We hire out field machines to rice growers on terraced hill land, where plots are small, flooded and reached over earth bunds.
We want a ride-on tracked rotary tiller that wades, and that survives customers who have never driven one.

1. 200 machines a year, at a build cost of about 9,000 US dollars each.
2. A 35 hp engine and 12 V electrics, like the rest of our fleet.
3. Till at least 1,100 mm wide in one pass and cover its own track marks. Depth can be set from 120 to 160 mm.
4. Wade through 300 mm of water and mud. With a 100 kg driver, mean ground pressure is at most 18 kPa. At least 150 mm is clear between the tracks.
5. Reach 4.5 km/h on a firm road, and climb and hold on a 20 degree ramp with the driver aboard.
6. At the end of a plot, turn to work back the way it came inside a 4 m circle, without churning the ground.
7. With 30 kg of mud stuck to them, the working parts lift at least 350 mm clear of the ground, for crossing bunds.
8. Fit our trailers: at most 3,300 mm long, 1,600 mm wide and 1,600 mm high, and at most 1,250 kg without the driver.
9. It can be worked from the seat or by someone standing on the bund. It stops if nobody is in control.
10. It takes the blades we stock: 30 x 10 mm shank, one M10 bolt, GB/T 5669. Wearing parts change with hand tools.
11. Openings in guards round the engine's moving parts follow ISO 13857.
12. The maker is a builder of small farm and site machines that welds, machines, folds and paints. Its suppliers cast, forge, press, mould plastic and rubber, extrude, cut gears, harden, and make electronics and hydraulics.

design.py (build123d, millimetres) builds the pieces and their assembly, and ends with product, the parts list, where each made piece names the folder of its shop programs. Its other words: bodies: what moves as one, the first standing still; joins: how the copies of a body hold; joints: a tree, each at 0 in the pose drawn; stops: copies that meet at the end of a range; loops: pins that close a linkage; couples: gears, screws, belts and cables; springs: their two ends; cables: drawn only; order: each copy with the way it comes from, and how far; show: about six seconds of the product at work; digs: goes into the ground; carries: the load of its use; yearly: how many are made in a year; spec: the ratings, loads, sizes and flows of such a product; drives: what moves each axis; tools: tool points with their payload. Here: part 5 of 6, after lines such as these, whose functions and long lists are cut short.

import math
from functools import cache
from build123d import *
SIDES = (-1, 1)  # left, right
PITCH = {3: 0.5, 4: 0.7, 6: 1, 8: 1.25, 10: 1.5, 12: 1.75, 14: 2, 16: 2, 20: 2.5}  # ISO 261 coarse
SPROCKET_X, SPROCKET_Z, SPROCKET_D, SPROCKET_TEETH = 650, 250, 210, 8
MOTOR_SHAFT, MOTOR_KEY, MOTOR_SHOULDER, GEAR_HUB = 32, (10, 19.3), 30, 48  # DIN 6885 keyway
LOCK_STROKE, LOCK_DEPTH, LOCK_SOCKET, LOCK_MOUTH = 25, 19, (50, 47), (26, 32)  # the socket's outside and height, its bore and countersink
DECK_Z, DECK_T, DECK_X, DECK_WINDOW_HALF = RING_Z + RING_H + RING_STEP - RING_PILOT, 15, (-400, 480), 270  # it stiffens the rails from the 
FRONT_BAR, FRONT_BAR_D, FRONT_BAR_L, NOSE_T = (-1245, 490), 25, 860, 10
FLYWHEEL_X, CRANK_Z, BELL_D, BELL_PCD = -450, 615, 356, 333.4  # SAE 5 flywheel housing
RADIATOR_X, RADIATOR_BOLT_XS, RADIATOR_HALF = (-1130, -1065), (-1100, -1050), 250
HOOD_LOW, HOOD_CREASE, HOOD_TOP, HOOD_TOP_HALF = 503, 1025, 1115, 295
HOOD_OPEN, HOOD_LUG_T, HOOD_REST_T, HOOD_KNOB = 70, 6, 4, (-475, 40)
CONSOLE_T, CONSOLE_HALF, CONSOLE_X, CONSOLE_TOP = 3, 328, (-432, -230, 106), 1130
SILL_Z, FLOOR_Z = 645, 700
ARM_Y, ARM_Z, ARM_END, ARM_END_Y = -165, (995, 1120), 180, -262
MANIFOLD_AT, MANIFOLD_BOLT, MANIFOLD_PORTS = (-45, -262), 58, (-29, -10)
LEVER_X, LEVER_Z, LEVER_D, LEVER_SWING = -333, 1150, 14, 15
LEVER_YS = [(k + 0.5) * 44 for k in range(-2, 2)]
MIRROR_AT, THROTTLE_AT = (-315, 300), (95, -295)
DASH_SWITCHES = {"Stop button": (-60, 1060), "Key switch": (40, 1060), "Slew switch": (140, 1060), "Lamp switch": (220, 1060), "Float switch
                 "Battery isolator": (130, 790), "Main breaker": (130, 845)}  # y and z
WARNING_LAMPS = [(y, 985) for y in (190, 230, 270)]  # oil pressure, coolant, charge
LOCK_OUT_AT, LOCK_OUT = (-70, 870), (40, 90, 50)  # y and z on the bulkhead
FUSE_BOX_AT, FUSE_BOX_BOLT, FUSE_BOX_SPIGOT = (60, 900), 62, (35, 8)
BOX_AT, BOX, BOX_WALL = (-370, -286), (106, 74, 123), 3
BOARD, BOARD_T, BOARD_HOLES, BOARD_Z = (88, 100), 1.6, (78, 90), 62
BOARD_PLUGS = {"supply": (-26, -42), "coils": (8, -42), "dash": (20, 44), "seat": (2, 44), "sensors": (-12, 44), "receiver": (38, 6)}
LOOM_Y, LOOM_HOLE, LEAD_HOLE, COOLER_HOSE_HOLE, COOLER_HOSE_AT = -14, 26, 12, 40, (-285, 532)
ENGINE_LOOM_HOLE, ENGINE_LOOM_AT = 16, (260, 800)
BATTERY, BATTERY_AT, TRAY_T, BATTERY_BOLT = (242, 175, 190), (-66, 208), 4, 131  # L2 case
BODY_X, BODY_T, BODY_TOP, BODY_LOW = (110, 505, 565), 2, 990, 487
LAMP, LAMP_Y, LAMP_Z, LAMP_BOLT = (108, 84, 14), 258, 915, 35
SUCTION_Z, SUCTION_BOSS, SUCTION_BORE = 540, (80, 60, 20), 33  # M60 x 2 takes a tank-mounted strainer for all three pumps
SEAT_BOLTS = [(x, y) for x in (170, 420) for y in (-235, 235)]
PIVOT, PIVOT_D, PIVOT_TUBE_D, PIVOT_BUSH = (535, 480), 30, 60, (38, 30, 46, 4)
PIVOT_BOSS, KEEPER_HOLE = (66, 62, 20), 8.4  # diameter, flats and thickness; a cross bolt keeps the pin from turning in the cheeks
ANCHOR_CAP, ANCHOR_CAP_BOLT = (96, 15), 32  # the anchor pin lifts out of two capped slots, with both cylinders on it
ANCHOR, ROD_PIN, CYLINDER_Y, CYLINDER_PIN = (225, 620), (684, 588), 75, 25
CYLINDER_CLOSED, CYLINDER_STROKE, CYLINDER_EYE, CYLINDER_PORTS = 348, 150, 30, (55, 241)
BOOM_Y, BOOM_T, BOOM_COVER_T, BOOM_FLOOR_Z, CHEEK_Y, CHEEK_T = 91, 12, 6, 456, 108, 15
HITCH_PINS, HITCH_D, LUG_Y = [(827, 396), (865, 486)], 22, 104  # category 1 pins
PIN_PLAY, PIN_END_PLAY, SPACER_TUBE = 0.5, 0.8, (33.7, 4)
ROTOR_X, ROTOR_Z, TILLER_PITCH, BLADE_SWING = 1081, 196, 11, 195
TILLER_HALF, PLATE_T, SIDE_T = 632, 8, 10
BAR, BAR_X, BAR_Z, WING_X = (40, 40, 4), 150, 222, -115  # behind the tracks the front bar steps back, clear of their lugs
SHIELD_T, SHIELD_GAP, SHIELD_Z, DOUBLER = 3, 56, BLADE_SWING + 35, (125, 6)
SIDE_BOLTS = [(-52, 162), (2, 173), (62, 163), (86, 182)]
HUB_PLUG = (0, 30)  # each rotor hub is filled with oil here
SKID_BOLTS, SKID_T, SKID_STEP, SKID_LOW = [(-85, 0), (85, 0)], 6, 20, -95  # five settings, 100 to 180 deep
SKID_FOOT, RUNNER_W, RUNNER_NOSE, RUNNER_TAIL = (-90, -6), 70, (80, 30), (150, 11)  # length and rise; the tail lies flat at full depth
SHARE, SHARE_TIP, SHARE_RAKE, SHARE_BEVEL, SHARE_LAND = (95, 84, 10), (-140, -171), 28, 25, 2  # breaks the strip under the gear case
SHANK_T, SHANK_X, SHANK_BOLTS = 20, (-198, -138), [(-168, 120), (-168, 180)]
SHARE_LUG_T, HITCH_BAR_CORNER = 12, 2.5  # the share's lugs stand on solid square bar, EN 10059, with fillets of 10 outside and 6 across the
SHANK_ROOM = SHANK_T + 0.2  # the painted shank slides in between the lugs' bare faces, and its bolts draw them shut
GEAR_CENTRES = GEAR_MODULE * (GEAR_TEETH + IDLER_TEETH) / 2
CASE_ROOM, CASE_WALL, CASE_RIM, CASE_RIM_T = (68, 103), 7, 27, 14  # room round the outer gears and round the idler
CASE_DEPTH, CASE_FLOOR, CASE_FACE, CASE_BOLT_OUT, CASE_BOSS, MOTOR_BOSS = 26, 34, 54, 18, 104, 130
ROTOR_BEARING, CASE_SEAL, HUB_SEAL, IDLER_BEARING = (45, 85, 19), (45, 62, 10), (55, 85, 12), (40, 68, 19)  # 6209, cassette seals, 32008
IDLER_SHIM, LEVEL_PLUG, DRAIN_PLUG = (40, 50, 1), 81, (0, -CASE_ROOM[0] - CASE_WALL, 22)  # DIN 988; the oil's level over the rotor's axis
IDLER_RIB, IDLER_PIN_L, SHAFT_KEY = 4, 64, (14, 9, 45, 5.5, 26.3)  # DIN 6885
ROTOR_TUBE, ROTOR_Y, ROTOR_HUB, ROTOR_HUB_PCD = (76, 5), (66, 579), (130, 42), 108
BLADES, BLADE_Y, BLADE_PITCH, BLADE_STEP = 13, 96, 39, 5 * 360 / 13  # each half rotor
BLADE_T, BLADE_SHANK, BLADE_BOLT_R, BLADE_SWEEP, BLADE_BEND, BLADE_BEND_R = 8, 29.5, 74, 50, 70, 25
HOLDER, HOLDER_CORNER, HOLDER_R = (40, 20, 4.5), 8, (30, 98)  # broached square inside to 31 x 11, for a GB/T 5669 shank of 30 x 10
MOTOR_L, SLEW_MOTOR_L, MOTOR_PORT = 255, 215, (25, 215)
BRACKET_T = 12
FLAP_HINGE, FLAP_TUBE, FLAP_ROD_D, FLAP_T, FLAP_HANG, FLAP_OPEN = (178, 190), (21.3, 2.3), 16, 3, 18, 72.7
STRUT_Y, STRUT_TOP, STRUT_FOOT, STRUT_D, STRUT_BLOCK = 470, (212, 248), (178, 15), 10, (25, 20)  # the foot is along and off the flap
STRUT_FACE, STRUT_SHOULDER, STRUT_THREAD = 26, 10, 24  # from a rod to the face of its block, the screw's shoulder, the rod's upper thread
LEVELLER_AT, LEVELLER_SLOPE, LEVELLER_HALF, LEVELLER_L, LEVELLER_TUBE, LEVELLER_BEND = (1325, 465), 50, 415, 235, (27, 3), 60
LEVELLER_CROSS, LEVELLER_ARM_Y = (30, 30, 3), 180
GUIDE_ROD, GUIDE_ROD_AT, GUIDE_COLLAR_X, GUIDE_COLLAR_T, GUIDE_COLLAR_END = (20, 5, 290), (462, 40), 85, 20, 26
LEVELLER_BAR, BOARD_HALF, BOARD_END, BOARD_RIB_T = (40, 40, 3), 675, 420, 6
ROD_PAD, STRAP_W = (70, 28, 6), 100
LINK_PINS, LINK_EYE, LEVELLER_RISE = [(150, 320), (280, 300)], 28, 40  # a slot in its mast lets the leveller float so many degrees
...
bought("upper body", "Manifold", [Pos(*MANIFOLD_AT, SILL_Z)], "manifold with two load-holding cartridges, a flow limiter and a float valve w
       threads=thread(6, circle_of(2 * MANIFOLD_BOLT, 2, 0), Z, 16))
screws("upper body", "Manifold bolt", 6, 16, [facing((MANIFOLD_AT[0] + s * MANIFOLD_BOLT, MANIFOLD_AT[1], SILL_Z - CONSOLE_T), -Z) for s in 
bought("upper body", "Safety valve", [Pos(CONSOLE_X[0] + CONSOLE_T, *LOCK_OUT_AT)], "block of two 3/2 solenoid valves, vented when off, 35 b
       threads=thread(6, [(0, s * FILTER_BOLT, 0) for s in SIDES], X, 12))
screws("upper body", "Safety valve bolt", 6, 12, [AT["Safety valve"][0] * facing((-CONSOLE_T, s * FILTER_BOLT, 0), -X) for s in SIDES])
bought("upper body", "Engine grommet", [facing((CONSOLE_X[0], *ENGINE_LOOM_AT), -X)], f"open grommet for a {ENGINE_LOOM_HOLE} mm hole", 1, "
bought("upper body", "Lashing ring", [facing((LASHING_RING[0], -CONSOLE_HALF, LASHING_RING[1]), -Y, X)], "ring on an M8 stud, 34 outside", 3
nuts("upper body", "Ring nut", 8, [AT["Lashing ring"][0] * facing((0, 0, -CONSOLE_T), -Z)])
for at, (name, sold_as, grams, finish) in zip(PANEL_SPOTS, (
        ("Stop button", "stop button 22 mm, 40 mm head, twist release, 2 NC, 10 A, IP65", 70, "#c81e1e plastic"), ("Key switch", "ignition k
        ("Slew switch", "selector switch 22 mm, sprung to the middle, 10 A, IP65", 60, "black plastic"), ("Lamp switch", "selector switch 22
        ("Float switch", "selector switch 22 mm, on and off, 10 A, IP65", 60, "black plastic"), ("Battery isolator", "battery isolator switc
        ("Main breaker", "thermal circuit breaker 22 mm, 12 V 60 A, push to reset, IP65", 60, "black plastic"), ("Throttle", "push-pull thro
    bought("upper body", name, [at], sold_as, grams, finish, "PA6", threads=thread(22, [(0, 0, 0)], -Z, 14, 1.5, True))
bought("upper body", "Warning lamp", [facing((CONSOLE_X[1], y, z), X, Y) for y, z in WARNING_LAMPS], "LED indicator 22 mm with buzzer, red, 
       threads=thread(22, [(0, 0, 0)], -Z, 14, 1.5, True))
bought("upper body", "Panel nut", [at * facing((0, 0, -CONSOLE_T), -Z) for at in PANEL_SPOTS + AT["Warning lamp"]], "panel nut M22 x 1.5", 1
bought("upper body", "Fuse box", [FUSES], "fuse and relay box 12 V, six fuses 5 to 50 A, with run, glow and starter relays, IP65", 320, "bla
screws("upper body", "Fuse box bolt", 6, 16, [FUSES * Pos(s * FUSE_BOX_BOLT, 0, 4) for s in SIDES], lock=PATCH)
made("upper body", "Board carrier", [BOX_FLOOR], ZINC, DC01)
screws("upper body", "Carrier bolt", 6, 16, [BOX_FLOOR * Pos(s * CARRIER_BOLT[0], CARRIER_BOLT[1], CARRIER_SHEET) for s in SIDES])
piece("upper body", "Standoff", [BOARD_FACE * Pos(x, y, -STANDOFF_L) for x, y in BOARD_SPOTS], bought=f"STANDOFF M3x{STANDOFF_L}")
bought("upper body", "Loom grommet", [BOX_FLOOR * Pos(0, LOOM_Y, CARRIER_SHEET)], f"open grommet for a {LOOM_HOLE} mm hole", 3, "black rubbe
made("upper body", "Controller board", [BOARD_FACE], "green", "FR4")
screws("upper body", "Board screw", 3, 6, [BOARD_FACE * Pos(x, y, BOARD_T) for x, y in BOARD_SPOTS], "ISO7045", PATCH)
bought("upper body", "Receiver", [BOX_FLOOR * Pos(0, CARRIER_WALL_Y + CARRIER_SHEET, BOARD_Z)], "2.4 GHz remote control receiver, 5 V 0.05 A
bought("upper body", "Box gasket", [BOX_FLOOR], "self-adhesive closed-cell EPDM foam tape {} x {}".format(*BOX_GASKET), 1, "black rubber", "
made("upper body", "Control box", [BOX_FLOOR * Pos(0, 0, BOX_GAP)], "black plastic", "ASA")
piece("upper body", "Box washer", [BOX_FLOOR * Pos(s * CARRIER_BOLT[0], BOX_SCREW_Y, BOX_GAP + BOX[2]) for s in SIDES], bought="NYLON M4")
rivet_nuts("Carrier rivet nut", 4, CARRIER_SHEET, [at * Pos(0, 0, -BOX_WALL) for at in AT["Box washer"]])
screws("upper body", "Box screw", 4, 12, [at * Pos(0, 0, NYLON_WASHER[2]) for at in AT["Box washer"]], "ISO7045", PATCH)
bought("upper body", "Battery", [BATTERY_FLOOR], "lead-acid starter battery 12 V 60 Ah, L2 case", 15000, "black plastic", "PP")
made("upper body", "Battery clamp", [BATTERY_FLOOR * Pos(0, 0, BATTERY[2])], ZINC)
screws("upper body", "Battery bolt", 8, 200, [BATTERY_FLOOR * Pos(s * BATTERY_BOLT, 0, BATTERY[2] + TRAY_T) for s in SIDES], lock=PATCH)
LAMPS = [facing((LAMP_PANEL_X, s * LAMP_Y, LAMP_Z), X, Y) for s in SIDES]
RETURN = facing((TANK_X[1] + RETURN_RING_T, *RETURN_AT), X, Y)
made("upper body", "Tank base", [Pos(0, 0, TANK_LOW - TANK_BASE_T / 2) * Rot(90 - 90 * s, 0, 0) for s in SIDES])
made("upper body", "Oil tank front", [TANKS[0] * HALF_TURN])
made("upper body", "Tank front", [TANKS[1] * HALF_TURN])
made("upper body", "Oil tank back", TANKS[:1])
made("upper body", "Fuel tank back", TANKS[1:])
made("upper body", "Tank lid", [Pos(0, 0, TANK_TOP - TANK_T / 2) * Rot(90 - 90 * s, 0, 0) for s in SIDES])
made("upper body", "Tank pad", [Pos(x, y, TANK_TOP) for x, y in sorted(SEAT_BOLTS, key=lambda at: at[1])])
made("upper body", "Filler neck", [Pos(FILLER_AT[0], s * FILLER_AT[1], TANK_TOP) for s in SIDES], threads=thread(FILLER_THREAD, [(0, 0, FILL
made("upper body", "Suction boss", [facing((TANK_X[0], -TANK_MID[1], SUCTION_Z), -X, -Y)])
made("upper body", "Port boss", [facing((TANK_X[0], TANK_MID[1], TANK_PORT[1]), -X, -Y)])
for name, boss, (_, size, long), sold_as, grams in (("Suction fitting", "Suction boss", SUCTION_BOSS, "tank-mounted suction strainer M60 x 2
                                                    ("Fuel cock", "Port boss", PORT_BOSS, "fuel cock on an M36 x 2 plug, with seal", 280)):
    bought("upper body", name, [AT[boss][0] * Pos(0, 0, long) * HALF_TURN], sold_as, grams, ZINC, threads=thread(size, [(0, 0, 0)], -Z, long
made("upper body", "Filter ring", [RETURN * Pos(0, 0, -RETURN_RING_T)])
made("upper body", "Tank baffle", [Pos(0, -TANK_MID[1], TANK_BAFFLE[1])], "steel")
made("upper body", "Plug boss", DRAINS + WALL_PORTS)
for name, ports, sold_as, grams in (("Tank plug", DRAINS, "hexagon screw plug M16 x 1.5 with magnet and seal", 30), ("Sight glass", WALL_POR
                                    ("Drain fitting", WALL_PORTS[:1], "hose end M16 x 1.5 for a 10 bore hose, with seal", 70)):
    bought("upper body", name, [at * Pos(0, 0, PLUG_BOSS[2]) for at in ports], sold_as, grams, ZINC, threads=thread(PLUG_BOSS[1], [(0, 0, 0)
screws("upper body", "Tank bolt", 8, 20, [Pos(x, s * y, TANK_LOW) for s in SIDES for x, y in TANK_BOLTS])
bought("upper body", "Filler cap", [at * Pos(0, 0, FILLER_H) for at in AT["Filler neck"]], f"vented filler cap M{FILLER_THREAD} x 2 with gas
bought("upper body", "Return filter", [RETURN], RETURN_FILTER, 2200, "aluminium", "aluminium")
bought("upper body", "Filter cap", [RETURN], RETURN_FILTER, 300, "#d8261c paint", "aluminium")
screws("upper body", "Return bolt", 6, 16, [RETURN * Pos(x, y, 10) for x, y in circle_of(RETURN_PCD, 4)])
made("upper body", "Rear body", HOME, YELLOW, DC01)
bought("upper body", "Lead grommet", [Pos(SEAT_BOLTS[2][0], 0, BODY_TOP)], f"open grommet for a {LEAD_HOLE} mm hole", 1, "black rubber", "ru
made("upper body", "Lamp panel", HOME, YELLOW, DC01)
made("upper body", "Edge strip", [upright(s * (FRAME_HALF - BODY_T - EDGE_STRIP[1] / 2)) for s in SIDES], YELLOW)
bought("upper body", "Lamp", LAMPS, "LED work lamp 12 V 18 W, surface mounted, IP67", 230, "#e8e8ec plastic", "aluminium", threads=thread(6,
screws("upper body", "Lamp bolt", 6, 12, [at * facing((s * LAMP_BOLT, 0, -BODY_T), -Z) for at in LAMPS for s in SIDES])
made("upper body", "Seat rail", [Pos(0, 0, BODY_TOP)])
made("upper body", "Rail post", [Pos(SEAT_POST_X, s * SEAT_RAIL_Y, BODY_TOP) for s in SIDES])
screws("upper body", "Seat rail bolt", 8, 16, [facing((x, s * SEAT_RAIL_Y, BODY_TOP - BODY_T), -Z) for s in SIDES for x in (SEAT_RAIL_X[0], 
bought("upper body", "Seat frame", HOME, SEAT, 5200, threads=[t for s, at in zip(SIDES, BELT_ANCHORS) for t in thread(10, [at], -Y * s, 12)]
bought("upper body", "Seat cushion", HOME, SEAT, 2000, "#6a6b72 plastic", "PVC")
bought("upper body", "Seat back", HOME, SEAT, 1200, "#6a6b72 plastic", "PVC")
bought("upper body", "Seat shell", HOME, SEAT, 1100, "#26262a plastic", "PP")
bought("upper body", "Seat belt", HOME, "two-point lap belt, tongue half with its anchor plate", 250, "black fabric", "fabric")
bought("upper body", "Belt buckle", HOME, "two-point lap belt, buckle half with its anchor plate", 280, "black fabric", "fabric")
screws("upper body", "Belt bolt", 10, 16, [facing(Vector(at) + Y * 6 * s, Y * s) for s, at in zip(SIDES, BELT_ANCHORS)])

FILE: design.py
screws("upper body", "Seat bolt", 10, 20, [Pos(x, y, BODY_TOP + 5) for x, y in SEAT_BOLTS])

# Lift
BARRELS, RODS = [f"{hand} lift barrel" for hand in HANDS], [f"{hand} lift rod" for hand in HANDS]
CYLINDERS = [Pos(ANCHOR[0], s * CYLINDER_Y, ANCHOR[1]) * Rot(0, -heading(ANCHOR, ROD_PIN), 0) for s in SIDES]
CYLINDER = f"hydraulic cylinder 50/30 x {CYLINDER_STROKE}, eye ends for {CYLINDER_PIN} mm pins, 180 bar"
made("boom", "Pivot tube", [upright(0, PIVOT)], BLACK, S355)
made("boom", "Boom plate", [upright(s * (BOOM_Y + BOOM_T / 2)) for s in SIDES], BLACK, S355)
made("boom", "Boom top", [SIDE])
made("boom", "Boom bottom", [Pos(0, 0, BOOM_FLOOR_Z)])

bought("boom", "Pivot bush", [facing((PIVOT[0], s * PIVOT_END, PIVOT[1]), Y * s) for s in SIDES], "flanged sintered bush 30 x 38 x 30, flange 46 x 4", 98, "bronze", "sintered bronze")
nipples("boom", "Grease nipple", [Pos(PIVOT[0], 0, PIVOT[1] + PIVOT_TUBE_D / 2)])
bought(BARRELS, "Cylinder barrel", CYLINDERS, CYLINDER, 3500)
bought(RODS, "Cylinder rod", [at * Pos(CYLINDER_OUT, 0, 0) for at in CYLINDERS], CYLINDER, 2440, "chrome", "steel, hard chromed")
collars(["upper body", "boom"], "Eye", CYLINDER_PIN - 0.05, [facing((x, s * (CYLINDER_Y - CYLINDER_EYE / 2 - 0.5), z), -Y * s, Z) for x, z in (ANCHOR, ROD_PIN) for s in SIDES])
made("upper body", "Pin spacer", [upright(s * (CHEEK_Y + CYLINDER_Y + CYLINDER_EYE / 2) / 2, ANCHOR) for s in SIDES], ZINC)
for body, name, diameter, half, spots in (("upper body", "Pivot", PIVOT_D, CHEEK_OUT, [PIVOT]), ("upper body", "Anchor", CYLINDER_PIN, CHEEK_OUT, [ANCHOR]),
                                          ("boom", "Rod", CYLINDER_PIN, BOOM_OUT, [ROD_PIN]), ("boom", "Hitch", HITCH_D, LUG_OUT, HITCH_PINS)):
    made(body, f"{name} pin", [upright(-half - PIVOT_BOSS[2] * (at == PIVOT), at) for at in spots], ZINC, TOUGH_STEEL)
    circlips(body, f"{name} circlip", diameter, [facing((x, half + PIN_END_PLAY + 0.05, z), Y) for x, z in spots])
KEEPER = Pos(PIVOT[0], -CHEEK_OUT - PIVOT_BOSS[2] / 2, PIVOT[1])
screws("upper body", "Keeper bolt", 8, 75, [KEEPER * Pos(0, 0, PIVOT_BOSS[1] / 2)], lock=None)
nuts("upper body", "Keeper nut", 8, [KEEPER * facing((0, 0, -PIVOT_BOSS[1] / 2), -Z)])
made("upper body", "Anchor cap", [Pos(ANCHOR[0], s * (CHEEK_Y + CHEEK_T / 2), CHEEK_TOP) for s in SIDES], ZINC, S355)
screws("upper body", "Anchor cap bolt", 8, 30, [at * Pos(s * ANCHOR_CAP_BOLT, 0, ANCHOR_CAP[1]) for at in AT["Anchor cap"] for s in SIDES])

# Tiller frame
TILLER = Pos(ROTOR_X, 0, ROTOR_Z) * Rot(0, -TILLER_PITCH, 0)
SOIL, SIDE_PLATES = "#4b3f38 paint", ["Left side plate", "Right side plate"]
LUG_YS = [s * y for s in SIDES for y in (STRUT_Y - STRUT_FACE - STRUT_SHOULDER / 2, LEVELLER_ARM_Y + (BRACKET_T + STRUT_SHOULDER) / 2)]


def outward(out, spots):
    """On both sides of the tiller, facing away from its middle."""
    return [TILLER * facing((x, s * out, z), Y * s, Z) for s in SIDES for x, z in spots]


made("boom", "Tiller bar", [TILLER * upright(0, (BAR_X, BAR_Z))], SOIL, S355)
made("boom", "Hitch bar", [TILLER * upright(0, (-BAR_X, BAR_Z))], SOIL, S355)
made("boom", "Wing bar", [TILLER * upright(s * (LUG_OUT + TILLER_HALF) / 2, (WING_X, BAR_Z)) for s in SIDES], SOIL, S355)
made("boom", "Bar doubler", [TILLER * facing((BAR_X + BAR[0] / 2, y, BAR_Z), X, Y) for y in LUG_YS[1::2]], SOIL)
made("boom", "Rotor shield", [TILLER * Pos(0, 0, SHIELD_Z + SHIELD_T / 2) * Rot(90 - 90 * s, 0, 0) for s in SIDES], SOIL)
made("boom", "End plate", [TILLER * upright(s * (TILLER_HALF + PLATE_T / 2)) for s in SIDES])
made("boom", "Hitch lug", [TILLER * upright(s * (LUG_Y + BOOM_T / 2)) for s in SIDES], BLACK, S355)
made("boom", "Front case bracket", [TILLER * upright(CASE_RIM_T + BRACKET_T / 2) * Rot(0, 180, 0)], SOIL)
made("boom", "Rear case bracket", [TILLER * upright(-CASE_RIM_T - BRACKET_T / 2)], SOIL)
made("boom", "Bar lug", [TILLER * upright(y) for y in LUG_YS], SOIL)
bought("boom", "Reflector", [TILLER * Pos(BAR_X + BAR[0] / 2, s * (TILLER_HALF - 58), BAR_Z) for s in SIDES], "self-adhesive reflector 100 x 24, red", 9, "#d8361c plastic", "acrylic")
for name, s in zip(SIDE_PLATES, SIDES):
    made("boom", name, [TILLER * upright(s * (TILLER_HALF - SIDE_T / 2))], SOIL)
screws("boom", "Side bolt", 10, 20, outward(TILLER_HALF + PLATE_T, SIDE_BOLTS))
made("boom", "Left skid", [TILLER * upright(-TILLER_HALF)], SOIL)
made("boom", "Right skid", [TILLER * upright(TILLER_HALF)], SOIL)
made("boom", "Skid runner", [TILLER * upright(s * (TILLER_HALF + 1 + RUNNER_W / 2)) for s in SIDES], SOIL, S355)
screws("boom", "Skid bolt", 10, 16, outward(TILLER_HALF + SKID_T, SKID_BOLTS), lock=PATCH)
made("boom", "Share lug", [TILLER * upright(s * (SHANK_ROOM + SHARE_LUG_T) / 2) for s in SIDES], SOIL, S355)
made("boom", "Share shank", [TILLER * SIDE], SOIL, S355)
made("boom", "Share", [TILLER * Pos(SHARE_TIP[0], 0, SHARE_TIP[1]) * Rot(0, -SHARE_RAKE, 0)], SOIL, "wear steel 450 HB")
screws("boom", "Shank bolt", 12, 65, outward(SHANK_ROOM / 2 + SHARE_LUG_T, SHANK_BOLTS)[:2], lock=None)
nuts("boom", "Shank nut", 12, outward(SHANK_ROOM / 2 + SHARE_LUG_T, SHANK_BOLTS)[2:])

# Gear case and rotor
CASES = [TILLER * SIDE, TILLER * SIDE * Rot(0, 180, 0)]
GEARS = [TILLER * facing((0, 0, k * GEAR_CENTRES), Y, Z) for k in range(3)]
CAP = CASES[1] * Pos(0, 2 * GEAR_CENTRES, CASE_FACE)
MOTOR = TILLER * facing((0, -CASE_FACE, 2 * GEAR_CENTRES), Y, -X)
HALVES = outward(0, [(0, 0)])
HOLDERS = [TILLER * upright(s * (BLADE_Y + k * BLADE_PITCH)) * Rot(0, 0, k * BLADE_STEP + 90 * s) for s in SIDES for k in range(BLADES)]
BENT_TO = [s * (1 if k % 2 or k == BLADES - 1 else -1) for s in SIDES for k in range(BLADES)]
BLADE_SEAT = HOLDER[2] - HOLDER[1] / 2  # the wall that a blade is drawn against
ROTOR_MOTOR, BALL_BEARING, TAPER_BEARING = "orbital hydraulic motor, 200 cc, 430 N m at 160 bar, 300 rpm, SAE A", "ball bearing 6209, 45 x 85 x 19", "taper roller bearing 32008, 40 x 68 x 19"
made("boom", "Gear case", CASES, SOIL, IRON)  # the halves, the cap, the motor and the rotor hubs are bedded on liquid gasket
for name, port in (("Level plug", Pos(0, LEVEL_PLUG, CASE_FLOOR)), ("Drain plug", facing(DRAIN_PLUG, -Y))):
    taper_plugs(name, 10, [at * port for at in CASES])
piece("boom", "Case dowel", [CASES[0] * Pos(s * CASE_DOWEL[0], CASE_DOWEL[1], -10) for s in SIDES], bought="ISO2338 8x20")
screws("boom", "Case bolt", 8, 25, [at * Pos(x, y, CASE_RIM_T) for at in CASES for x, y in CASE_BOLTS if (x, y) not in CASE_BRACKET_BOLTS])
screws("boom", "Bracket bolt", 8, 40, [at * Pos(x, y, CASE_RIM_T + BRACKET_T) for at in CASES for x, y in CASE_BRACKET_BOLTS])
made("boom", "Case cap", [CAP], SOIL)
screws("boom", "Cap bolt", 12, 30, [CAP * Pos(x, y, 12) for x, y in MOTOR_SPOTS])
bought("boom", "Breather", [CAP * Pos(0, 26, 12)], "gearbox filler and breather, M16 x 1.5", 90, "#d8261c plastic", threads=thread(16, [(0, 0, 0)], -Z, 10, 1.5, True))
bought("boom", "Rotor motor", [MOTOR], ROTOR_MOTOR, 10500, "#3c8fd8 paint", "cast iron", threads=thread(21, [(s * MOTOR_PORT[0], 62, -MOTOR_PORT[1]) for s in SIDES], -Y, 15, 1.814))
bought("input gear", "Rotor motor shaft", [MOTOR * Rot(0, 0, 90)], ROTOR_MOTOR, 1100, "steel")
screws("boom", "Rotor motor bolt", 12, 35, [MOTOR * facing((x, y, -16), -Z) for x, y in MOTOR_SPOTS])
bought("boom", "Hose elbow", [MOTOR * facing((s * MOTOR_PORT[0], 62, -MOTOR_PORT[1]), Y, -X) for s in SIDES], "swept hose elbow 90 degrees, G 1/2", 220, ZINC, threads=thread(21, [(0, 0, 0)], -Z, 13, 1.814, True))
made("input gear", "Input gear", GEARS[2:], "steel", GEAR_STEEL)
circlips("input gear", "Gear circlip", MOTOR_SHAFT, [GEARS[2] * Pos(0, 0, GEAR_HUB / 2 + 0.05)])
made("idler gear", "Idler gear", GEARS[1:2], "steel", GEAR_STEEL)
made("boom", "Idler pin", GEARS[1:2], "steel", C45)
bought("idler gear", "Idler bearing cup", outward(IDLER_RIB / 2, [(0, GEAR_CENTRES)]), TAPER_BEARING, 89, "ground steel", "bearing steel 100Cr6")
bought("boom", "Idler bearing cone", outward(IDLER_RIB / 2, [(0, GEAR_CENTRES)]), TAPER_BEARING, 181, "ground steel", "bearing steel 100Cr6")
bought("boom", "Idler shim", outward(IDLER_RIB / 2 + IDLER_BEARING[2], [(0, GEAR_CENTRES)]), "shim ring {} x {} x {}, steel, DIN 988".format(*IDLER_SHIM), 5.5, "steel")  # picked for 0.05 of end play
made("rotor", "Output gear", GEARS[:1], "steel", GEAR_STEEL)
made("rotor", "Output shaft", GEARS[:1], "steel", TOUGH_STEEL)
bought("rotor", "Shaft key", [GEARS[0] * facing((ROTOR_BEARING[0] / 2 - SHAFT_KEY[3], 0, 0), X, Z)], "parallel key DIN6885 A {} x {} x {}, steel C45".format(*SHAFT_KEY), 41, "steel")
for name, out in (("Case", GEAR_HUB / 2), ("Hub", HUB_BEARING_FACE)):
    bought("boom", f"{name} bearing outer ring", outward(out, [(0, 0)]), BALL_BEARING, 250, "ground steel", "bearing steel 100Cr6")
    bought("rotor", f"{name} bearing inner ring", outward(out, [(0, 0)]), BALL_BEARING, 160, "ground steel", "bearing steel 100Cr6")
seals("boom", "Case seal", CASE_SEAL, 50, [at * facing((0, 0, CASE_FACE), -Z) for at in HALVES])
seals("boom", "Hub seal", HUB_SEAL, 130, outward(HUB_SEAL_FACE, [(0, 0)]))
made("boom", "Rotor hub", outward(HUB_FACE, [(0, 0)]), SOIL)
screws("boom", "Hub bolt", 10, 25, outward(TILLER_HALF, circle_of(ROTOR_HUB_PCD, 4)), "ISO10642")
taper_plugs("Hub plug", 8, outward(TILLER_HALF, [HUB_PLUG]))
made("rotor", "Rotor tube", HALVES, SOIL, S355)
made("rotor", "Rotor socket", HALVES, SOIL, S355)
made("rotor", "Rotor stub", HALVES, SOIL, S355)
made("rotor", "Blade holder", HOLDERS, SOIL, S355)
for name, s in (("Left blade", -1), ("Right blade", 1)):
    made("rotor", name, [at * Pos(0, 0, BLADE_SEAT + BLADE_T / 2) for at, to in zip(HOLDERS, BENT_TO) if to == s], "#3a3a3c paint", TOUGH_STEEL)
screws("rotor", "Blade screw", 10, 30, [at * Pos(BLADE_BOLT_R, 0, BLADE_SEAT + BLADE_T) for at in HOLDERS], "ISO4762", None)
nuts("rotor", "Blade nut", 10, [at * facing((BLADE_BOLT_R, 0, -HOLDER[1] / 2), -Z) for at in HOLDERS])

# Flap
FLAP = TILLER * upright(0, FLAP_HINGE) * Rot(0, 0, FLAP_HANG - 90)
FLAP_RODS, ROD_GUIDES = [f"{hand} flap rod" for hand in HANDS], [f"{hand} rod guide" for hand in HANDS]
STRUT_WAY = Vector(STRUT_TOP[0] - on_flap(STRUT_FOOT)[0], 0, STRUT_TOP[1] - on_flap(STRUT_FOOT)[1])
STRUTS = [TILLER * facing((on_flap(STRUT_FOOT)[0], s * (STRUT_Y - STRUT_FACE), on_flap(STRUT_FOOT)[1]), Y * s, STRUT_WAY) for s in SIDES]


def up_struts(along):
    return [at * facing((along, 0, STRUT_FACE), X) for at in STRUTS]


made("flap", "Flap", [FLAP], SOIL)
made("flap", "Flap tube", [FLAP], SOIL)
made("flap", "Flap lug", [FLAP * Pos(0, 0, -y) for y in LUG_YS[::2]], SOIL)
made("boom", "Hinge rod", [FLAP], ZINC)
nuts("boom", "Hinge nut", FLAP_ROD_D, outward(TILLER_HALF + PLATE_T, [FLAP_HINGE]))
made(FLAP_RODS, "Rod foot", STRUTS, ZINC, threads=thread(STRUT_D, [(-STRUT_BLOCK[1] / 2, 0, STRUT_FACE)], X, STRUT_BLOCK[1]))
made(FLAP_RODS, "Flap rod", up_struts(-STRUT_BLOCK[1] / 2), ZINC, threads=thread(STRUT_D, [(0, 0, 0)], Z, STRUT_BLOCK[1], male=True) + thread(STRUT_D, [(0, 0, STRUT_ROD_L)], -Z, STRUT_THREAD, male=True))
made(FLAP_RODS, "Flap spring", up_struts(STRUT_BLOCK[1] / 2), "stainless steel", "stainless steel 304")
made(ROD_GUIDES, "Rod guide", [at * Pos(STRUT_L, 0, 0) for at in STRUTS], ZINC)
nuts(FLAP_RODS, "Rod nut", STRUT_D, up_struts(STRUT_L + STRUT_BLOCK[1] / 2))
shoulder_screws(FLAP_RODS + ROD_GUIDES, "Shoulder screw", [at * facing((x, 0, -STRUT_SHOULDER), -Z) for x in (0, STRUT_L) for at in STRUTS])

# Leveller
LEVELLER = Pos(LEVELLER_AT[0], 0, LEVELLER_AT[1]) * Rot(0, LEVELLER_SLOPE, 0)
COLLARS = [LEVELLER * facing((GUIDE_COLLAR_X, s * LEVELLER_HALF, 0), X, (0, s * (GUIDE_ROD_AT[0] - LEVELLER_HALF), GUIDE_ROD_AT[1])) for s in SIDES]
LINK_Y = -CASE_RIM_T - BRACKET_T / 2
LINK_ENDS = [TILLER * facing((x, LINK_Y - LINK_SLEEVE[2] / 2, z), Y) for x, z in LINK_PINS]
made("leveller", "Leveller bow", [LEVELLER], SOIL, S355)
made("leveller", "Leveller cross", [LEVELLER * upright(0, (LEVELLER_L + LEVELLER_CROSS[0] / 2, 0))], SOIL)
made("leveller", "Leveller arm", [LEVELLER * upright(s * LEVELLER_ARM_Y) * Rot(0, 0, heading((0, 0), on_leveller(STRUT_TOP))) for s in SIDES], SOIL, S355)
made("leveller", "Leveller mast", [TILLER * upright(LINK_Y)], SOIL, S355)
made("leveller", "Guide collar", COLLARS, SOIL)
shoulder_screws("leveller", "Arm bolt", outward(LEVELLER_ARM_Y + BRACKET_T / 2 + STRUT_SHOULDER, [STRUT_TOP]))
bought("top link", "Top link", [TILLER * upright(LINK_Y - (LINK_SLEEVE[2] + LINK_EYE) / 2, LINK_PINS[0]) * Rot(0, 0, heading(*LINK_PINS))], "turnbuckle link M16 with 12 mm eyes", 600, SOIL)
made("top link", "Link sleeve", LINK_ENDS, ZINC, S355)
piece("top link", "Link washer", [at * Pos(0, 0, LINK_SLEEVE[2]) for at in LINK_ENDS], bought="ISO7089 M12", finish=ZINC)
screws("top link", "Link bolt", 12, 60, [at * facing((0, 0, -LINK_EYE), -Z) for at in LINK_ENDS], lock=None)
nuts("top link", "Link nut", 12, [at * Pos(0, 0, LINK_WASHER[2]) for at in AT["Link washer"]])
screws("leveller", "Set bolt", 10, 25, [at * facing((GUIDE_REACH + GUIDE_ROD[0] / 2 + 25, 0, 0), X) for at in COLLARS], lock=None)
nuts("leveller", "Set nut", 10, [at * facing((GUIDE_REACH + GUIDE_COLLAR_END, 0, 0), X) for at in COLLARS], "thin")
made("leveller", "Guide rod", [LEVELLER * facing((0, s * GUIDE_ROD_AT[0], GUIDE_ROD_AT[1]), X, Y) for s in SIDES], ZINC, S355)
made("leveller", "Rod pad", [at * Pos(0, 0, GUIDE_ROD[2] - ROD_PAD[2]) for at in AT["Guide rod"]], ZINC)
made("leveller", "Leveller bar", [LEVELLER * upright(0, (GUIDE_ROD[2] + LEVELLER_BAR[0] / 2, GUIDE_ROD_AT[1]))], ZINC)
made("leveller", "Leveller board", [LEVELLER * SIDE], ZINC)
made("leveller", "Board rib", [LEVELLER * upright(k * (BOARD_HALF - BOARD_RIB_T)) for k in (-1, 0, 1)], ZINC)
made("leveller", "Board strap", [LEVELLER * SIDE], ZINC)
rivet_nuts("Strap rivet nut", 8, LEVELLER_BAR[2], [LEVELLER * Pos(STRAP_BOLT[0], 0, STRAP_BOLT[1])], "leveller")
screws("leveller", "Strap bolt", 8, 20, [at * Pos(0, 0, FLAP_T) for at in AT["Strap rivet nut"]])


# Hoses and wiring
def cable(diameter, *route, finish="black rubber"):
    """A route is points, each on the body last named; it begins on the upper body."""
    body, stations = "upper body", []
    for item in route:
        if isinstance(item, str):
            body = item
        else:
            stations.append((body, Vector(*item)))
    ways = [(b[1] - a[1]).normalized() for a, b in zip(stations, stations[1:])]
    ways = [(a + b).normalized() for a, b in zip([ways[0], *ways], [*ways, ways[-1]])]
    return {"d": diameter, "finish": finish, "through": [[body, [round(v, 1) for v in at], [round(v, 3) for v in to]] for (body, at), to in zip(stations, ways)]}


def spot(at, *local):
    return tuple((at * Pos(*local)).position)


def lock_out(y, z):
    """A port of the safety valve."""
    return spot(AT["Safety valve"][0], LOCK_OUT[0], y, z)


BANK_Z, BLUE, RED = 1005, "#2b62d9 plastic", "red rubber"
PORTS = [[spot(at, x, 0, 40) for x in CYLINDER_PORTS] for at in CYLINDERS]
ELBOW_ENDS = [spot(at, 0, 95, 68) for at in AT["Hose elbow"]]
HOSES = [
    # oil tank to the gear pumps and, from a tee at their inlet, to the charge pump; the gear pumps to the valve bank
    cable(48, spot(AT["Suction fitting"][0], 0, 0, 50), (5, -228, SUCTION_Z), (-85, -184, 548), (-145, -126, 604), (-168, -45, 620)),
    cable(26, (-168, -45, 620), (-196, -100, CRANK_Z), (-254, -115, CRANK_Z), (-297, -78, CRANK_Z)),
    cable(20, (-200, -20, 555), (-200, -45, 520), (-200, -130, 512), (-195, -200, 570), (-190, -212, 660), (-170, -240, 850), (-150, -262, BANK_Z)),
    cable(14, (-130, -15, 563), (-130, -35, 528), (-135, -130, 520), (-150, -205, 570), (-150, -212, 660), (-135, -240, 850), (-110, -262, BANK_Z)),
    # valve bank to the cooler, and the cooler to the return filter
    cable(24, (-85, -300, BANK_Z), (-110, -298, 900), (-165, -295, 740), (-188, -292, 645), (-260, -287, 548), (CONSOLE_X[0], *COOLER_HOSE_AT), (-520, -312, 512), (-624, -335, 516), (-730, -335, 590), (-790, -312, 660),
          (-900, -285, 660), (-1080, -286, 610), (-1143, -257, 596), (-1152, -195, 595), finish="#4c4a4c rubber"),
    cable(24, (-1152, 195, 905), (-1143, 257, 900), (-1080, 286, 860), (-920, 282, 640), (-780, 282, 585), (-620, 280, 580), (-500, 235, 570), (-420, 190, 545), (-290, 100, 514), (-150, 86, 508),
          (20, 86, 512), (120, 88, 580), (155, 88, 690), (230, 60, 775), (420, -35, 785), (505, -90, 772), spot(RETURN, 62, 0, 62)),
    # the piston pumps' case drains straight into the tank, under the oil's level
    cable(16, (-262, -68, 655), (-232, -100, 668), (-170, -105, 680), (-90, -62, 682), (0, -35, 686), (115, -30, 686), (175, -28, 712), (260, -25, 810), (320, -50, 822), spot(AT["Drain fitting"][0], 0, 0, 32)),
    # piston pumps to the rotary joint, and on to the travel motors: four mains, the brake line and the drain
    *[cable(16, (-345, s * 68, 650), (-310, s * 97, 650), (-200, s * 100, 650), (-80, s * 66, 640), (-20, s * 24, 580), (-13, s * 15, 505)) for s in SIDES],
    *[cable(16, (-265, s * 68, 580), (-230, s * 92, 580), (-130, s * 95, 580), (-35, s * 88, 615), (12, s * 40, 592), (13, s * 15, 505)) for s in SIDES],
    *[cable(16, "undercarriage", (40, s * 23, 290), (110, s * 45, 280), (457, s * 90, 245), (540, s * 120, 262), (SPROCKET_X - 66, s * 125, 268)) for s in SIDES],
    *[cable(16, "undercarriage", (10, s * 45, 290), (60, s * 90, 280), (200, s * 115, 255), (457, s * 135, 220), (SPROCKET_X - 66, s * 155, 230)) for s in SIDES],
    cable(8, lock_out(10, -12), (-360, -60, 845), (-300, -45, 740), (-240, -10, 692), (-150, 0, 686), (-50, 0, 668), (8, 0, 630), (24, 0, 570), (24, 0, 505)),
    cable(8, (-110, 0, 590), (-65, 0, 580), (-30, 0, 550), (-24, 0, 505)),
    *[cable(8, "undercarriage", (46, s * 6, 298), (110, s * 10, 290), (457, s * 32, 256), (590, s * 40, 262), (640, s * 72, 268), (SPROCKET_X, s * (TRAVEL_FACE - 195), 270)) for s in SIDES],
    *[cable(8, "undercarriage", (46, s * 6, 280), (110, s * 8, 274), (457, s * 15, 238), (595, s * 28, 232), (642, s * 68, 230), (SPROCKET_X, s * (TRAVEL_FACE - 195), 230)) for s in SIDES],
    # valve bank to the slew motor's valve
    cable(13, (-20, -300, BANK_Z), (-55, -298, 890), (-125, -280, 750), (-146, -272, 645), (-110, -240, 600), (-30, -165, 618), (25, -96, 636), (68, -80, 636)),
    cable(13, (-50, -300, BANK_Z), (-80, -298, 900), (-142, -270, 750), (-168, -255, 645), (-130, -235, 582), (-15, -175, 590), (35, -102, 610), (68, -80, 612)),
    # valve bank to the rotor motor
    cable(22, (15, -258, BANK_Z), (30, -240, 860), (58, -208, 700), (66, -195, 610), (105, -125, 530), (185, -85, 505), (300, -40, 512), (420, -22, 530),
          "boom", (606, -22, 549), (776, -22, 554), (859, -24, 590), (929, -30, 618), (966, -85, 623), ELBOW_ENDS[1]),
    cable(22, (45, -258, BANK_Z), (52, -255, 860), (56, -240, 700), (60, -226, 596), (90, -165, 552), (128, -108, 556), (200, -72, 540), (300, -8, 535), (420, 22, 535),
          "boom", (606, 22, 549), (776, 22, 554), (855, 34, 588), (929, 72, 622), (998, 55, 638), (1021, -40, 637), ELBOW_ENDS[0]),
    # valve bank to the manifold's holding valves, and these to the lift cylinders
    cable(13, (-70, -258, BANK_Z), (-68, -255, 860), (-60, -250, SILL_Z + 78)),
    cable(13, (-30, -258, BANK_Z), (-26, -255, 860), (-15, -250, SILL_Z + 78)),
    *[cable(13, (MANIFOLD_AT[0] + 80, y, 700), (56, y, 690), (72, y + 6, 645), (88, -200 + 20 * k, 608 + 18 * k), (125, -114 + 22 * k, 650 + 26 * k), (190 + 40 * k, -92 + 26 * k, 730 + 30 * k),
            BARRELS[0], (PORTS[0][k][0] - 22, -CYLINDER_Y, PORTS[0][k][2] + 70), PORTS[0][k]) for k, y in enumerate(MANIFOLD_AT[1] + port for port in MANIFOLD_PORTS)],
    *[cable(13, BARRELS[0], PORTS[0][k], (PORTS[0][k][0] + 18, -48, PORTS[0][k][2] + 50), BARRELS[1], (PORTS[1][k][0] + 8, 48, PORTS[1][k][2] + 55), PORTS[1][k]) for k in (0, 1)],
    # pilot lines from the levers to the piston pumps and the valve bank
    *[cable(8, (LEVER_X + t * 14, y, LEVER_Z - 95), (LEVER_X + t * 14, y, 950), (x + t * 10, y, 780), (x + t * 10, y, 683)) for y, x in zip(LEVER_YS[1:3], (-345, -268)) for t in SIDES],
    *[cable(8, (LEVER_X, y, LEVER_Z - 95), (LEVER_X, y - 8, z - 10), (LEVER_X + 15, -170, z - 45), (-240, -270, z), (-175, -285, z + 30)) for y, z in zip(LEVER_YS[::3], (1020, 990))],
    cable(8, (LEVER_X - 24, LEVER_YS[3], LEVER_Z - 95), (LEVER_X - 24, 56, 985), (LEVER_X - 2, 40, 942), (LEVER_X, -10, 926), (LEVER_X + 5, -170, 925), (-240, -290, 972), (-175, -305, 1012)),
    # charge pump to the safety valve, and on to the lever valve and the slew lock; both valves vent to the pumps' case
    cable(8, (-298, 0, CRANK_Z + 56), (-298, 0, 770), (-345, -5, 835), (-365, -35, 856), lock_out(32, -12)),
    cable(8, lock_out(32, 12), (-360, -42, 890), (-305, -40, 950), (-298, -4, 1010), (-302, 0, LEVER_Z - 95)),
    cable(8, lock_out(-32, -12), (-360, -108, 845), (-320, -150, 720), (-280, -172, 560), (-240, -173, 500), spot(LOCK, -28, 0, 55)),
    cable(8, lock_out(-10, -12), (-365, -80, 845), (-362, -60, 770), (-365, -42, CRANK_Z + 68)),
    cable(8, (-366, 0, LEVER_Z - 95), (-372, 0, 950), (-374, 0, 780), (-372, 0, CRANK_Z + 68)),
    # coolant: cylinder head to the radiator's top tank, bottom tank to the water pump
    cable(36, (-935, 62, 945), (-975, 84, 972), (-1020, 135, 1016), (RADIATOR_X[1], 150, 1026)),
    cable(36, (RADIATOR_X[1], -150, 528), (-1010, -150, 545), (-966, -143, 612), (-957, -135, 683)),
    # diesel: tank, separator, feed pump, filter, injection pump; the injectors' leak-off returns to the filter
    cable(6, (-572, -105, 900), (-566, -160, 906), (-545, -215, 898), (-535, -248, 893)),
    cable(9, spot(AT["Fuel cock"][0], -32, 0, 23), (84, 155, 535), (76, 96, 585), (30, 56, 528), (-120, 62, 515), (-300, 0, 502), (-400, -180, 525), (-450, -212, 565), (-495, -218, 602), (-522, -243, 612)),
    cable(10, (-510, -295, 622), (-520, -312, 670), (-585, -305, 760), (-645, -272, 808), (-700, -215, 805), (-735, -185, 795), finish=BLUE),
    cable(10, (-730, -165, 770), (-690, -200, 792), (-620, -225, 840), (-560, -205, 862), (-535, -222, 863), finish=BLUE),
    cable(9, (-535, -318, 863), (-560, -335, 850), (-620, -290, 842), (-720, -200, 845), (-760, -165, 815)),
    # throttle cable
    cable(6, (*THROTTLE_AT, ARM_Z[1] - 40), (90, -292, 1020), (20, -215, 960), (-200, -190, 900), (-400, -170, 790), (-560, -185, 800), (-730, -140, 790))]

FUSE_IN = [(CONSOLE_X[1] - FUSE_BOX_SPIGOT[1], FUSE_BOX_AT[0] + y, FUSE_BOX_AT[1] + z) for y, z in [*circle_of(27, 9, 0)[:8], (0, 0), polar(13.5, -40)]]
TERMINALS = [(BATTERY_AT[0] + s * (BATTERY[0] / 2 - 25), BATTERY_AT[1] - BATTERY[1] / 2 + 16, 668) for s in SIDES]
SWITCH_BACKS = {name: (CONSOLE_X[1] - 45, y, z) for name, (y, z) in DASH_SWITCHES.items()}
LAMP_BACKS = [(CONSOLE_X[1] - 45, y, z) for y, z in WARNING_LAMPS]


def from_fuses(k):
    x, y, z = FUSE_IN[k]
    return [FUSE_IN[k], (x - 25, y, z)]


def link(a, b):
    """A loom's short run between two parts on the dash."""
    return cable(5, a, (Vector(a) + b) / 2 - X * 20, b)


def to_board(use):
    """Up through the loom hole to a terminal block on the board's lower edge, or past its face to a plug on the upper one."""
    x, y = polar(6.2, {"supply": 162, "sensors": 234, "seat": 296, "dash": 358, "coils": 78}[use], (BOX_AT[0], BOX_AT[1] + LOOM_Y))
    along, up = BOARD_PLUGS[use]
    rise = [spot(BOARD_FACE, along / 2, -25, 22), spot(BOARD_FACE, along, up - 16, 24)] * (up > 0)
    return [(x, y + 10, CONSOLE_TOP - 60), (x, y, CONSOLE_TOP - 8), (x, y, CONSOLE_TOP + 4), *rise, spot(BOARD_FACE, along, up, BOARD_T + 6)]


def under_floor(k):
    return [(300, 10 * k, 900 + 12 * k), (185, 30 + 8 * k, 760 + 8 * k), (125, 50 + 8 * k, 690), (40, 50 + 8 * k, 688), (-222, 50 + 8 * k, 687), (-266, 52 + 8 * k, 715)]


WIRES = [
    cable(11, TERMINALS[1], (-15, 114, 672), (-120, 108, 684), (-250, 104, 684), (-325, 115, 740), (-315, 130, 786), SWITCH_BACKS["Battery isolator"], finish=RED),
    cable(11, (-270, 139, 790), (-300, 170, 786), (-430, 172, 770), (-550, 165, 767), finish=RED),  # to the starter
    cable(11, TERMINALS[0], (-205, 122, 668), (-280, 130, 670), (-370, 150, 678), spot(AT["Pump plate bolt"][0], 0, 0, 6)),  # earth
    cable(8, (-270, 130, 799), (-275, 130, 817), (-270, 130, 836), finish=RED),  # isolator to the main breaker
    cable(8, *from_fuses(0), (-292, 95, 885), (-298, 122, 855), SWITCH_BACKS["Main breaker"], finish=RED),
    cable(7, *from_fuses(7), (-288, 82, 850), (-340, 112, 800), (-400, 150, 720), spot(AT["Pump plate bolt"][0], 0, 4, 6)),  # earth
    cable(8, *from_fuses(2), (-288, 58, 945), (-292, 48, 1010), (-286, 42, 1048), SWITCH_BACKS["Key switch"]),
    cable(5, *from_fuses(1), (-284, 95, 935), (-300, 190, 1010), (-292, 216, 1052), SWITCH_BACKS["Lamp switch"]),
    cable(5, *from_fuses(3), (-272, 30, 945), (-278, -30, 1010), (-272, -52, 1052)),  # through the stop button
    # alternator, starter solenoid, glow plugs, run solenoid and senders
    cable(11, *from_fuses(8), (-320, 95, 900), (-365, 225, 830), *[(CONSOLE_X[0] + x, *ENGINE_LOOM_AT) for x in (25, 0, -25)], (-560, 245, 765), (-690, 222, 742), (-815, 215, 742), (-845, 195, 762), (-860, 165, 788)),
    cable(5, *from_fuses(9), (-295, 110, 915), (-300, 175, 965), LAMP_BACKS[0]),
    *[link(a, b) for a, b in zip(LAMP_BACKS, LAMP_BACKS[1:])],
    cable(7, *from_fuses(4), (-282, 10, 895), (-305, -70, 885), (-385, -160, 960), *to_board("supply")),
    # the dash loom: senders, float and slew switches, the levers' neutral switches and the stop button
    link(LAMP_BACKS[2], SWITCH_BACKS["Float switch"]),
    cable(5, SWITCH_BACKS["Float switch"], (-300, 255, 1075), (-300, 165, 1075), SWITCH_BACKS["Slew switch"]),
    cable(6, SWITCH_BACKS["Slew switch"], (-300, 128, 1062), (-315, 90, 1068)),
    cable(6, (-315, -90, 1068), (-312, -122, 1066), (-290, -134, 1063), (-272, -112, 1060), (-272, -68, 1060)),
    cable(6, SWITCH_BACKS["Stop button"], (-286, -70, 1040), (-300, -150, 1020), (-335, -235, 1040), *to_board("dash")),
    cable(9, (-150, -203, 1045), (-200, -205, 1040), (-290, -255, 1035), *to_board("coils")),  # the valve bank's five coils
    cable(7, (-160, -203, 1030), (-215, -200, 1000), (-262, -185, 900), (-262, -95, 750), (-250, -52, CRANK_Z + 68)),  # and on to the piston pumps' four
    cable(5, (-164, -195, 1056), (-215, -188, 1058), (-280, -160, 1000), (-370, -110, 985), spot(AT["Safety valve"][0], 21, -22, 80)),  # the safety valve's two
    cable(5, (34, -203, 1027), (20, -200, 960), (0, -215, 830), spot(AT["Manifold"][0], 50, 20, 120)),  # the float valve's
    # the sensors' loom: boom raised, upper body in line, pin in
    cable(5, spot(AT["Boom sensor"][0], 0, 0, 16), (548, 165, 580), (515, 150, 640), (440, 124, 680), (250, 124, 690), (160, 124, 660), (150, 122, 520), (158, 140, 468), spot(AT["Home sensor"][0], 0, 0, 16)),
    cable(5, spot(AT["Home sensor"][0], 0, 0, 16), (140, 165, 462), (60, 120, 442), (-70, 70, 440), (-110, -60, 440), (-125, -150, 460), spot(LOCK, 28, 0, 45)),
    cable(6, spot(LOCK, 0, -28, 45), (-185, -225, 496), (-260, -235, 505), (-380, -245, 620), (-400, -240, 950), *to_board("sensors")),
    cable(5, (SEAT_BOLTS[2][0], 0, BODY_TOP + 24), (SEAT_BOLTS[2][0], 0, BODY_TOP - 4), (SEAT_BOLTS[2][0] - 6, 0, BODY_TOP - 34), *under_floor(-1), (-310, -50, 820), (-400, -200, 950), *to_board("seat")),

    *[cable(5, spot(at, 0, 0, -8), spot(at, 0, 0, -25), (500, s * 200, LAMP_Z), (450, s * 90, LAMP_Z), *under_floor(k), (-282, 51 + 9 * k, 850), *from_fuses(5 + k)[::-1]) for k, (s, at) in enumerate(zip(SIDES, LAMPS))],
    cable(3, spot(BOX_FLOOR, 24, 14, BOARD_Z), spot(BOX_FLOOR, 40, 14, BOARD_Z), spot(BOX_FLOOR, 47, 3, BOARD_Z), spot(BOX_FLOOR, 46, -9, BOARD_Z), spot(BOARD_FACE, *BOARD_PLUGS["receiver"], BOARD_T + 6))]

def each(*names):
    """All copies of the pieces named; a copy's own name stands for itself."""
    return [copy for name in names for copy in ([f"{name}-{k + 1}" for k in range(len(AT[name]))] if name in AT else [name])]


def some(name, *numbers):
    return [f"{name}-{k}" for k in numbers]


def place_of(copy):
    name, number = copy.rsplit("-", 1)
    return AT[name][int(number) - 1]


def point(at, local=(0, 0, 0)):
    return [round(v, 3) for v in (at * Pos(*local)).position]


def way(at, local=Z):
    return [round(v, 5) + 0.0 for v in (at * Pos(local)).position - at.position]


def join(kind, first, *others):
    """Pairs the copies of two pieces off evenly, in their order."""
    pairs = []
    for a, b in ((each(*first) if isinstance(first, list) else each(first), each(*other) if isinstance(other, list) else each(other)) for other in others):
        count = max(len(a), len(b))
        pairs += [[a[k * len(a) // count], b[k * len(b) // count], kind] for k in range(count)]
    return pairs


def put(side, travel, *names):
    return [{"put": each(*names), "from": list(side), "travel": travel}]


def put_by(path, *names):
    return [{"put": each(*names), "path": [list(move) for move in path]}]


def fit(travel, *names, along=Z):
    """Each copy comes in along an axis of its own: one step for each direction."""
    sides = {}
    for copy in each(*names):
        sides.setdefault(tuple(way(place_of(copy), along)), []).append(copy)
    return [step for side, copies in sides.items() for step in put(side, travel, *copies)]


def drive_in(*names):
    """Screws and nuts, each along its axis."""
    return [step for name in names for step in fit(SIZE[name][1] + 2 if isinstance(SIZE[name][1], int) else 2 * SIZE[name][0] + 10, name)]


def from_outside(travel, *names):
    """The left copies come from the left, the right ones from the right."""
    return [step for s in SIDES for step in put(Y * s, travel, *[c for c in each(*names) if place_of(c).position.Y * s > 0])]


def start(*names):
    return [{"put": each(*names)}]


def group(name, side, travel, *steps):
    return [{"group": name, "steps": [step for run in steps for step in run]}, {"put": [f"@{name}"], "from": list(side), "travel": travel}]


def sideways(screw, side):
    """Screws under an overhang come in from the nearer side, then go down their holes."""
    middle = sum((at.position for at in AT[screw]), Vector()) / len(AT[screw])
    return [step for copy, at in zip(each(screw), AT[screw]) for step in put_by([Vector(way(at)) * (SIZE[screw][1] + 1), side * math.copysign(1, (at.position - middle).dot(side))], copy)]


def hinge(name, on, at, axis=(0, -1, 0), moves=None, **words):
    return {"name": name, "type": "hinge", "on": on, "moves": moves or name, "at": list(at), "axis": list(axis), **words}


def half(name, side):
    """The copies of one side, where the left ones come first."""
    copies = each(name)
    return copies[side * len(copies) // 2:(side + 1) * len(copies) // 2]


ROAD_HUBS = [c for c, w in zip(each("Wheel hub"), WHEELS) if "road" in w]
CARRIER_HUBS, IDLER_HUBS = some("Wheel hub", 6, 13), some("Wheel hub", 7, 14)
RAILS = ["Left rail", "Right rail"]
TANK_FRONTS, TANK_BACKS, TANK_BOSSES = ["Oil tank front", "Tank front"], ["Oil tank back", "Fuel tank back"], ["Suction boss", "Port boss"]
TILLER_X, TILLER_Z, LEVELLER_X, LEVELLER_Z = (Vector(way(at, axis)) for at in (TILLER, LEVELLER) for axis in (X, Z))
LEVER_RODS = ["Straight lever-1", "Travel lever-1", "Travel lever-2", "Straight lever-2"]

WELDS = [  # MIG fillets; the tanks' seams run all round and are leak tested
    *join("weld", "Ring plate", some("Cross beam", 2, 3), "Lock socket"), *join("weld", "Leg", ["Cross beam"] * 2, "Track beam"), *join("weld", "Motor carrier", "Cross beam-4", some("Leg", 4, 8), "Carrier cover"),
    *join("weld", "Track beam", ROAD_HUBS, "Tensioner post", "Carrier post"), *join("weld", "Tensioner tube", "Tensioner post", "Nut plate"), *join("weld", "Carrier post", CARRIER_HUBS),
    *join("weld", "Idler slide", IDLER_HUBS, "Slide cap"),
    *[pair for rail in RAILS for pair in join("weld", rail, "Cross member", "Rear member", "Deck")], *join("weld", "Deck", some("Cross member", 2, 3, 4), "Rear member", "Motor pad"),
    *join("weld", "Pivot boss", "Lift cheek-1"), *join("weld", "Sensor tab", "Lift cheek-2"), *join("weld", "Stay post", "Right rail"), *join("weld", "Post rib", "Cleaner post"),
    *join("weld", "Engine bearer", "Cross member-1", "Cross member-2"), *join("weld", "Nose plate", RAILS), *join("weld", "Lift cheek", "Cross member-4", "Rear member"),
    *join("weld", "Battery tray", "Cross member-3", "Right rail", "Battery block"), *join("weld", "Rail sleeve", ["Left rail"] * 2 + ["Right rail"]),
    *join("weld", "Exhaust elbow", "Exhaust flange", "Silencer cap", "Silencer ring-1"), *join("weld", "Silencer can", "Silencer cap", "Silencer baffle", "Silencer cone", "Silencer brace"),
    *join("weld", "Tail pipe", "Silencer cone", "Silencer ring-2"), *join("weld", "Brace foot", "Silencer brace"),
    *join("weld", "Grille", "Hood", "Hood lug"), *join("weld", "Stay pad", "Hood", "Grille"),
    *join("weld", "Bulkhead", "Left console side", "Right console side", "Dash", "Hood rest", "Hand rail pad"), *join("weld", "Dash", "Right console side", "Arm wall"),
    *join("weld", "Left console side", "Arm wall", "Arm cover"), *join("weld", "Arm wall", "Arm cover", "Floor ledge"),
    *join("weld", TANK_FRONTS, "Tank base", TANK_BACKS, "Tank lid", TANK_BOSSES), *join("weld", TANK_BACKS, "Tank base", "Tank lid"), *join("weld", "Tank lid", "Tank pad", "Filler neck"),
    *join("weld", "Tank baffle", "Oil tank front", "Oil tank back"), *join("weld", "Plug boss", ["Tank base", "Oil tank back", *TANK_BACKS]),
    *join("weld", "Filter ring", "Oil tank back"), *join("weld", "Rear body", "Lamp panel", "Edge strip"), *join("weld", "Seat rail", "Rail post"),
    *join("weld", "Boom plate", "Pivot tube", "Boom top", "Boom bottom"),
    *join("weld", "Hitch bar", "Hitch lug", "Front case bracket", "Share lug"), *join("weld", "Wing bar", "Hitch lug", "Rotor shield", "End plate"),
    *join("weld", "Tiller bar", "Rotor shield", "End plate", "Rear case bracket", "Bar lug", "Bar doubler"), *join("weld", "Bar doubler", some("Bar lug", 2, 4)),
    *join("weld", "Share shank", "Share"), *join("weld", "Skid runner", ["Left skid", "Right skid"]),
    *join("weld", "Rotor tube", "Rotor socket", "Rotor stub", "Blade holder"), *join("weld", "Flap", "Flap tube", "Flap lug"),
    *join("weld", "Leveller bow", "Leveller cross", "Leveller arm", "Leveller mast", "Guide collar"), *join("weld", "Rod pad", "Guide rod"),
    *join("weld", "Leveller bar", "Rod pad", "Leveller board", "Board rib"), *join("weld", "Leveller board", "Board rib")]
FITS = [
    *join("press", "Wheel hub", "Wheel bearing outer ring", "Wheel seal"), *join("press", "Wheel axle", "Wheel bearing inner ring"), *join("press", "Pivot bush", "Pivot tube"),
    *join("press", "Gear case", "Case bearing outer ring", "Case seal"), *join("press", "Case dowel", "Gear case-2"), *join("press", "Output shaft", "Case bearing inner ring"),
    *join("press", "Idler gear", "Idler bearing cup"), *join("press", "Rotor hub", "Hub bearing outer ring", "Hub seal"), *join("press", "Rotor stub", "Hub bearing inner ring"),
    *join("press", "Lever grip", LEVER_RODS), *join("press", "Standoff", "Board carrier"), *join("snap", "Bulkhead", "Loom grommet", "Hose grommet", "Engine grommet"), *join("snap", "Lead grommet", "Rear body"),
    *join("clamp", "Hose clip", "Intake hose"), *join("press", "Intake hose", "Engine", "Air cleaner"),  # pushed on by hand, and held by its clips
    *join("glue", "Box gasket", "Bulkhead"), *join("glue", "Receiver", "Board carrier"), *join("glue", "Reflector", "Tiller bar"),  # each by its adhesive foam backing
    # The rivet nuts are upset from one side with a pulling tool, after painting
    *join("stake", "Frame rivet nut", [name for rail in RAILS for name in [rail] * 6 + ["Rear member"]]), *join("stake", "Mount rivet nut", "Engine bearer"), *join("stake", "Knob rivet nut", "Hood rest"),
    *join("stake", "Console rivet nut", [*["Dash"] * 2, *["Right console side"] * 2, "Floor ledge", *["Dash"] * 2, *["Bulkhead"] * 6]), *join("stake", "Carrier rivet nut", "Board carrier"),
    *join("stake", "Strap rivet nut", "Leveller bar")]

JOINTS = [
    *[hinge(f"{hand} track", "undercarriage", point(at), moves=body) for hand, body, at in zip(HANDS, SPROCKETS, AT["Sprocket"])],
    *[hinge(name, "undercarriage", at) for name, at in zip(WHEELS, STATIONS)],
    hinge("slew", "undercarriage", (0, 0, DECK_Z), Z, "upper body", after={"lift": LIFT_RANGE[1], "slew lock": LOCK_STROKE}),  # the pin is drawn only while the boom sensor sees the tiller raised
    {"name": "slew lock", "type": "slide", "on": "upper body", "moves": "slew lock", "at": point(LOCK), "axis": [0, 0, 1], "range": [0, LOCK_STROKE]},
    hinge("slew pinion", "upper body", point(SLEW), Z),
    hinge("engine", "upper body", point(CRANK), X, "crankshaft"),
    hinge("lift", "upper body", (PIVOT[0], 0, PIVOT[1]), moves="boom", range=list(LIFT_RANGE)),
    *[hinge(name, "upper body", point(at)) for name, at in zip(BARRELS, CYLINDERS)],
    *[{"name": name, "type": "slide", "on": on, "moves": name, "at": point(at), "axis": way(at, X), "range": [-CYLINDER_OUT, CYLINDER_STROKE - CYLINDER_OUT]} for name, on, at in zip(RODS, BARRELS, CYLINDERS)],
    *[hinge(name, "boom", point(at)) for name, at in zip(("rotor", "idler gear", "input gear"), GEARS)],
    hinge("leveller", "boom", point(TILLER * upright(0, STRUT_TOP)), range=[0, LEVELLER_RISE], holds_by="load"),
    hinge("top link", "boom", point(LINK_ENDS[0])),
    hinge("flap", "boom", point(FLAP), range=[0, FLAP_OPEN], after={"leveller": LEVELLER_RISE}, holds_by="load"),
    *[hinge(name, "flap", point(at)) for name, at in zip(FLAP_RODS, STRUTS)],
    *[{"name": name, "type": "slide", "on": on, "moves": name, "at": point(at, (STRUT_L, 0, STRUT_FACE)), "axis": way(at, X)} for name, on, at in zip(ROD_GUIDES, FLAP_RODS, STRUTS)],
    *[hinge(name, "upper body", point(at), range=[-LEVER_SWING, LEVER_SWING], holds_by=[socket, "Lever valve-1"]) for name, at, socket in zip(LEVER_NAMES, LEVERS, each("Lever socket"))],
    {"name": "hood knob", "type": "screw", "on": "upper body", "moves": "hood knob", "at": [*HOOD_KNOB, HOOD_TOP], "axis": [0, 0, 1], "pitch": PITCH[8], "range": [0, 13 * 360], "comes_out": True},
    hinge("hood", "upper body", (FRONT_BAR[0], 0, FRONT_BAR[1]), range=[0, HOOD_OPEN], after={"hood knob": 13 * 360}, holds_by=["Stay rod-1", "Stay tube-1"]),
    hinge("stay tube", "upper body", point(AT["Stay tube"][0])),
    {"name": "stay rod", "type": "slide", "on": "stay tube", "moves": "stay rod", "at": point(AT["Stay rod"][0]), "axis": way(AT["Stay rod"][0], X)}]
STOPS = [
    {"joint": "hood", "at": 0, "between": ["Hood-1", "Hood rest-1"]}, {"joint": "hood", "at": HOOD_OPEN, "between": ["Stay rod-1", "Stay tube-1"]},
    *[{"joint": "leveller", "at": end, "between": ["Leveller mast-1", "Link sleeve-2"]} for end in (0, LEVELLER_RISE)],
    *[{"joint": "slew lock", "at": end, "between": ["Lock pin-1", "Slew lock-1"]} for end in (0, LOCK_STROKE)],
    *[{"joint": "lift", "at": end, "between": ["Cylinder rod-1", "Cylinder barrel-1"]} for end in LIFT_RANGE],
    {"joint": "flap", "at": 0, "between": ["Rod nut-1", "Rod guide-1"]}, {"joint": "flap", "at": FLAP_OPEN, "between": ["Flap-1", "Leveller bow-1"]},
    *[{"joint": name, "at": s * LEVER_SWING, "between": [socket, "Lever valve-1"]} for name, socket in zip(LEVER_NAMES, each("Lever socket")) for s in SIDES]]
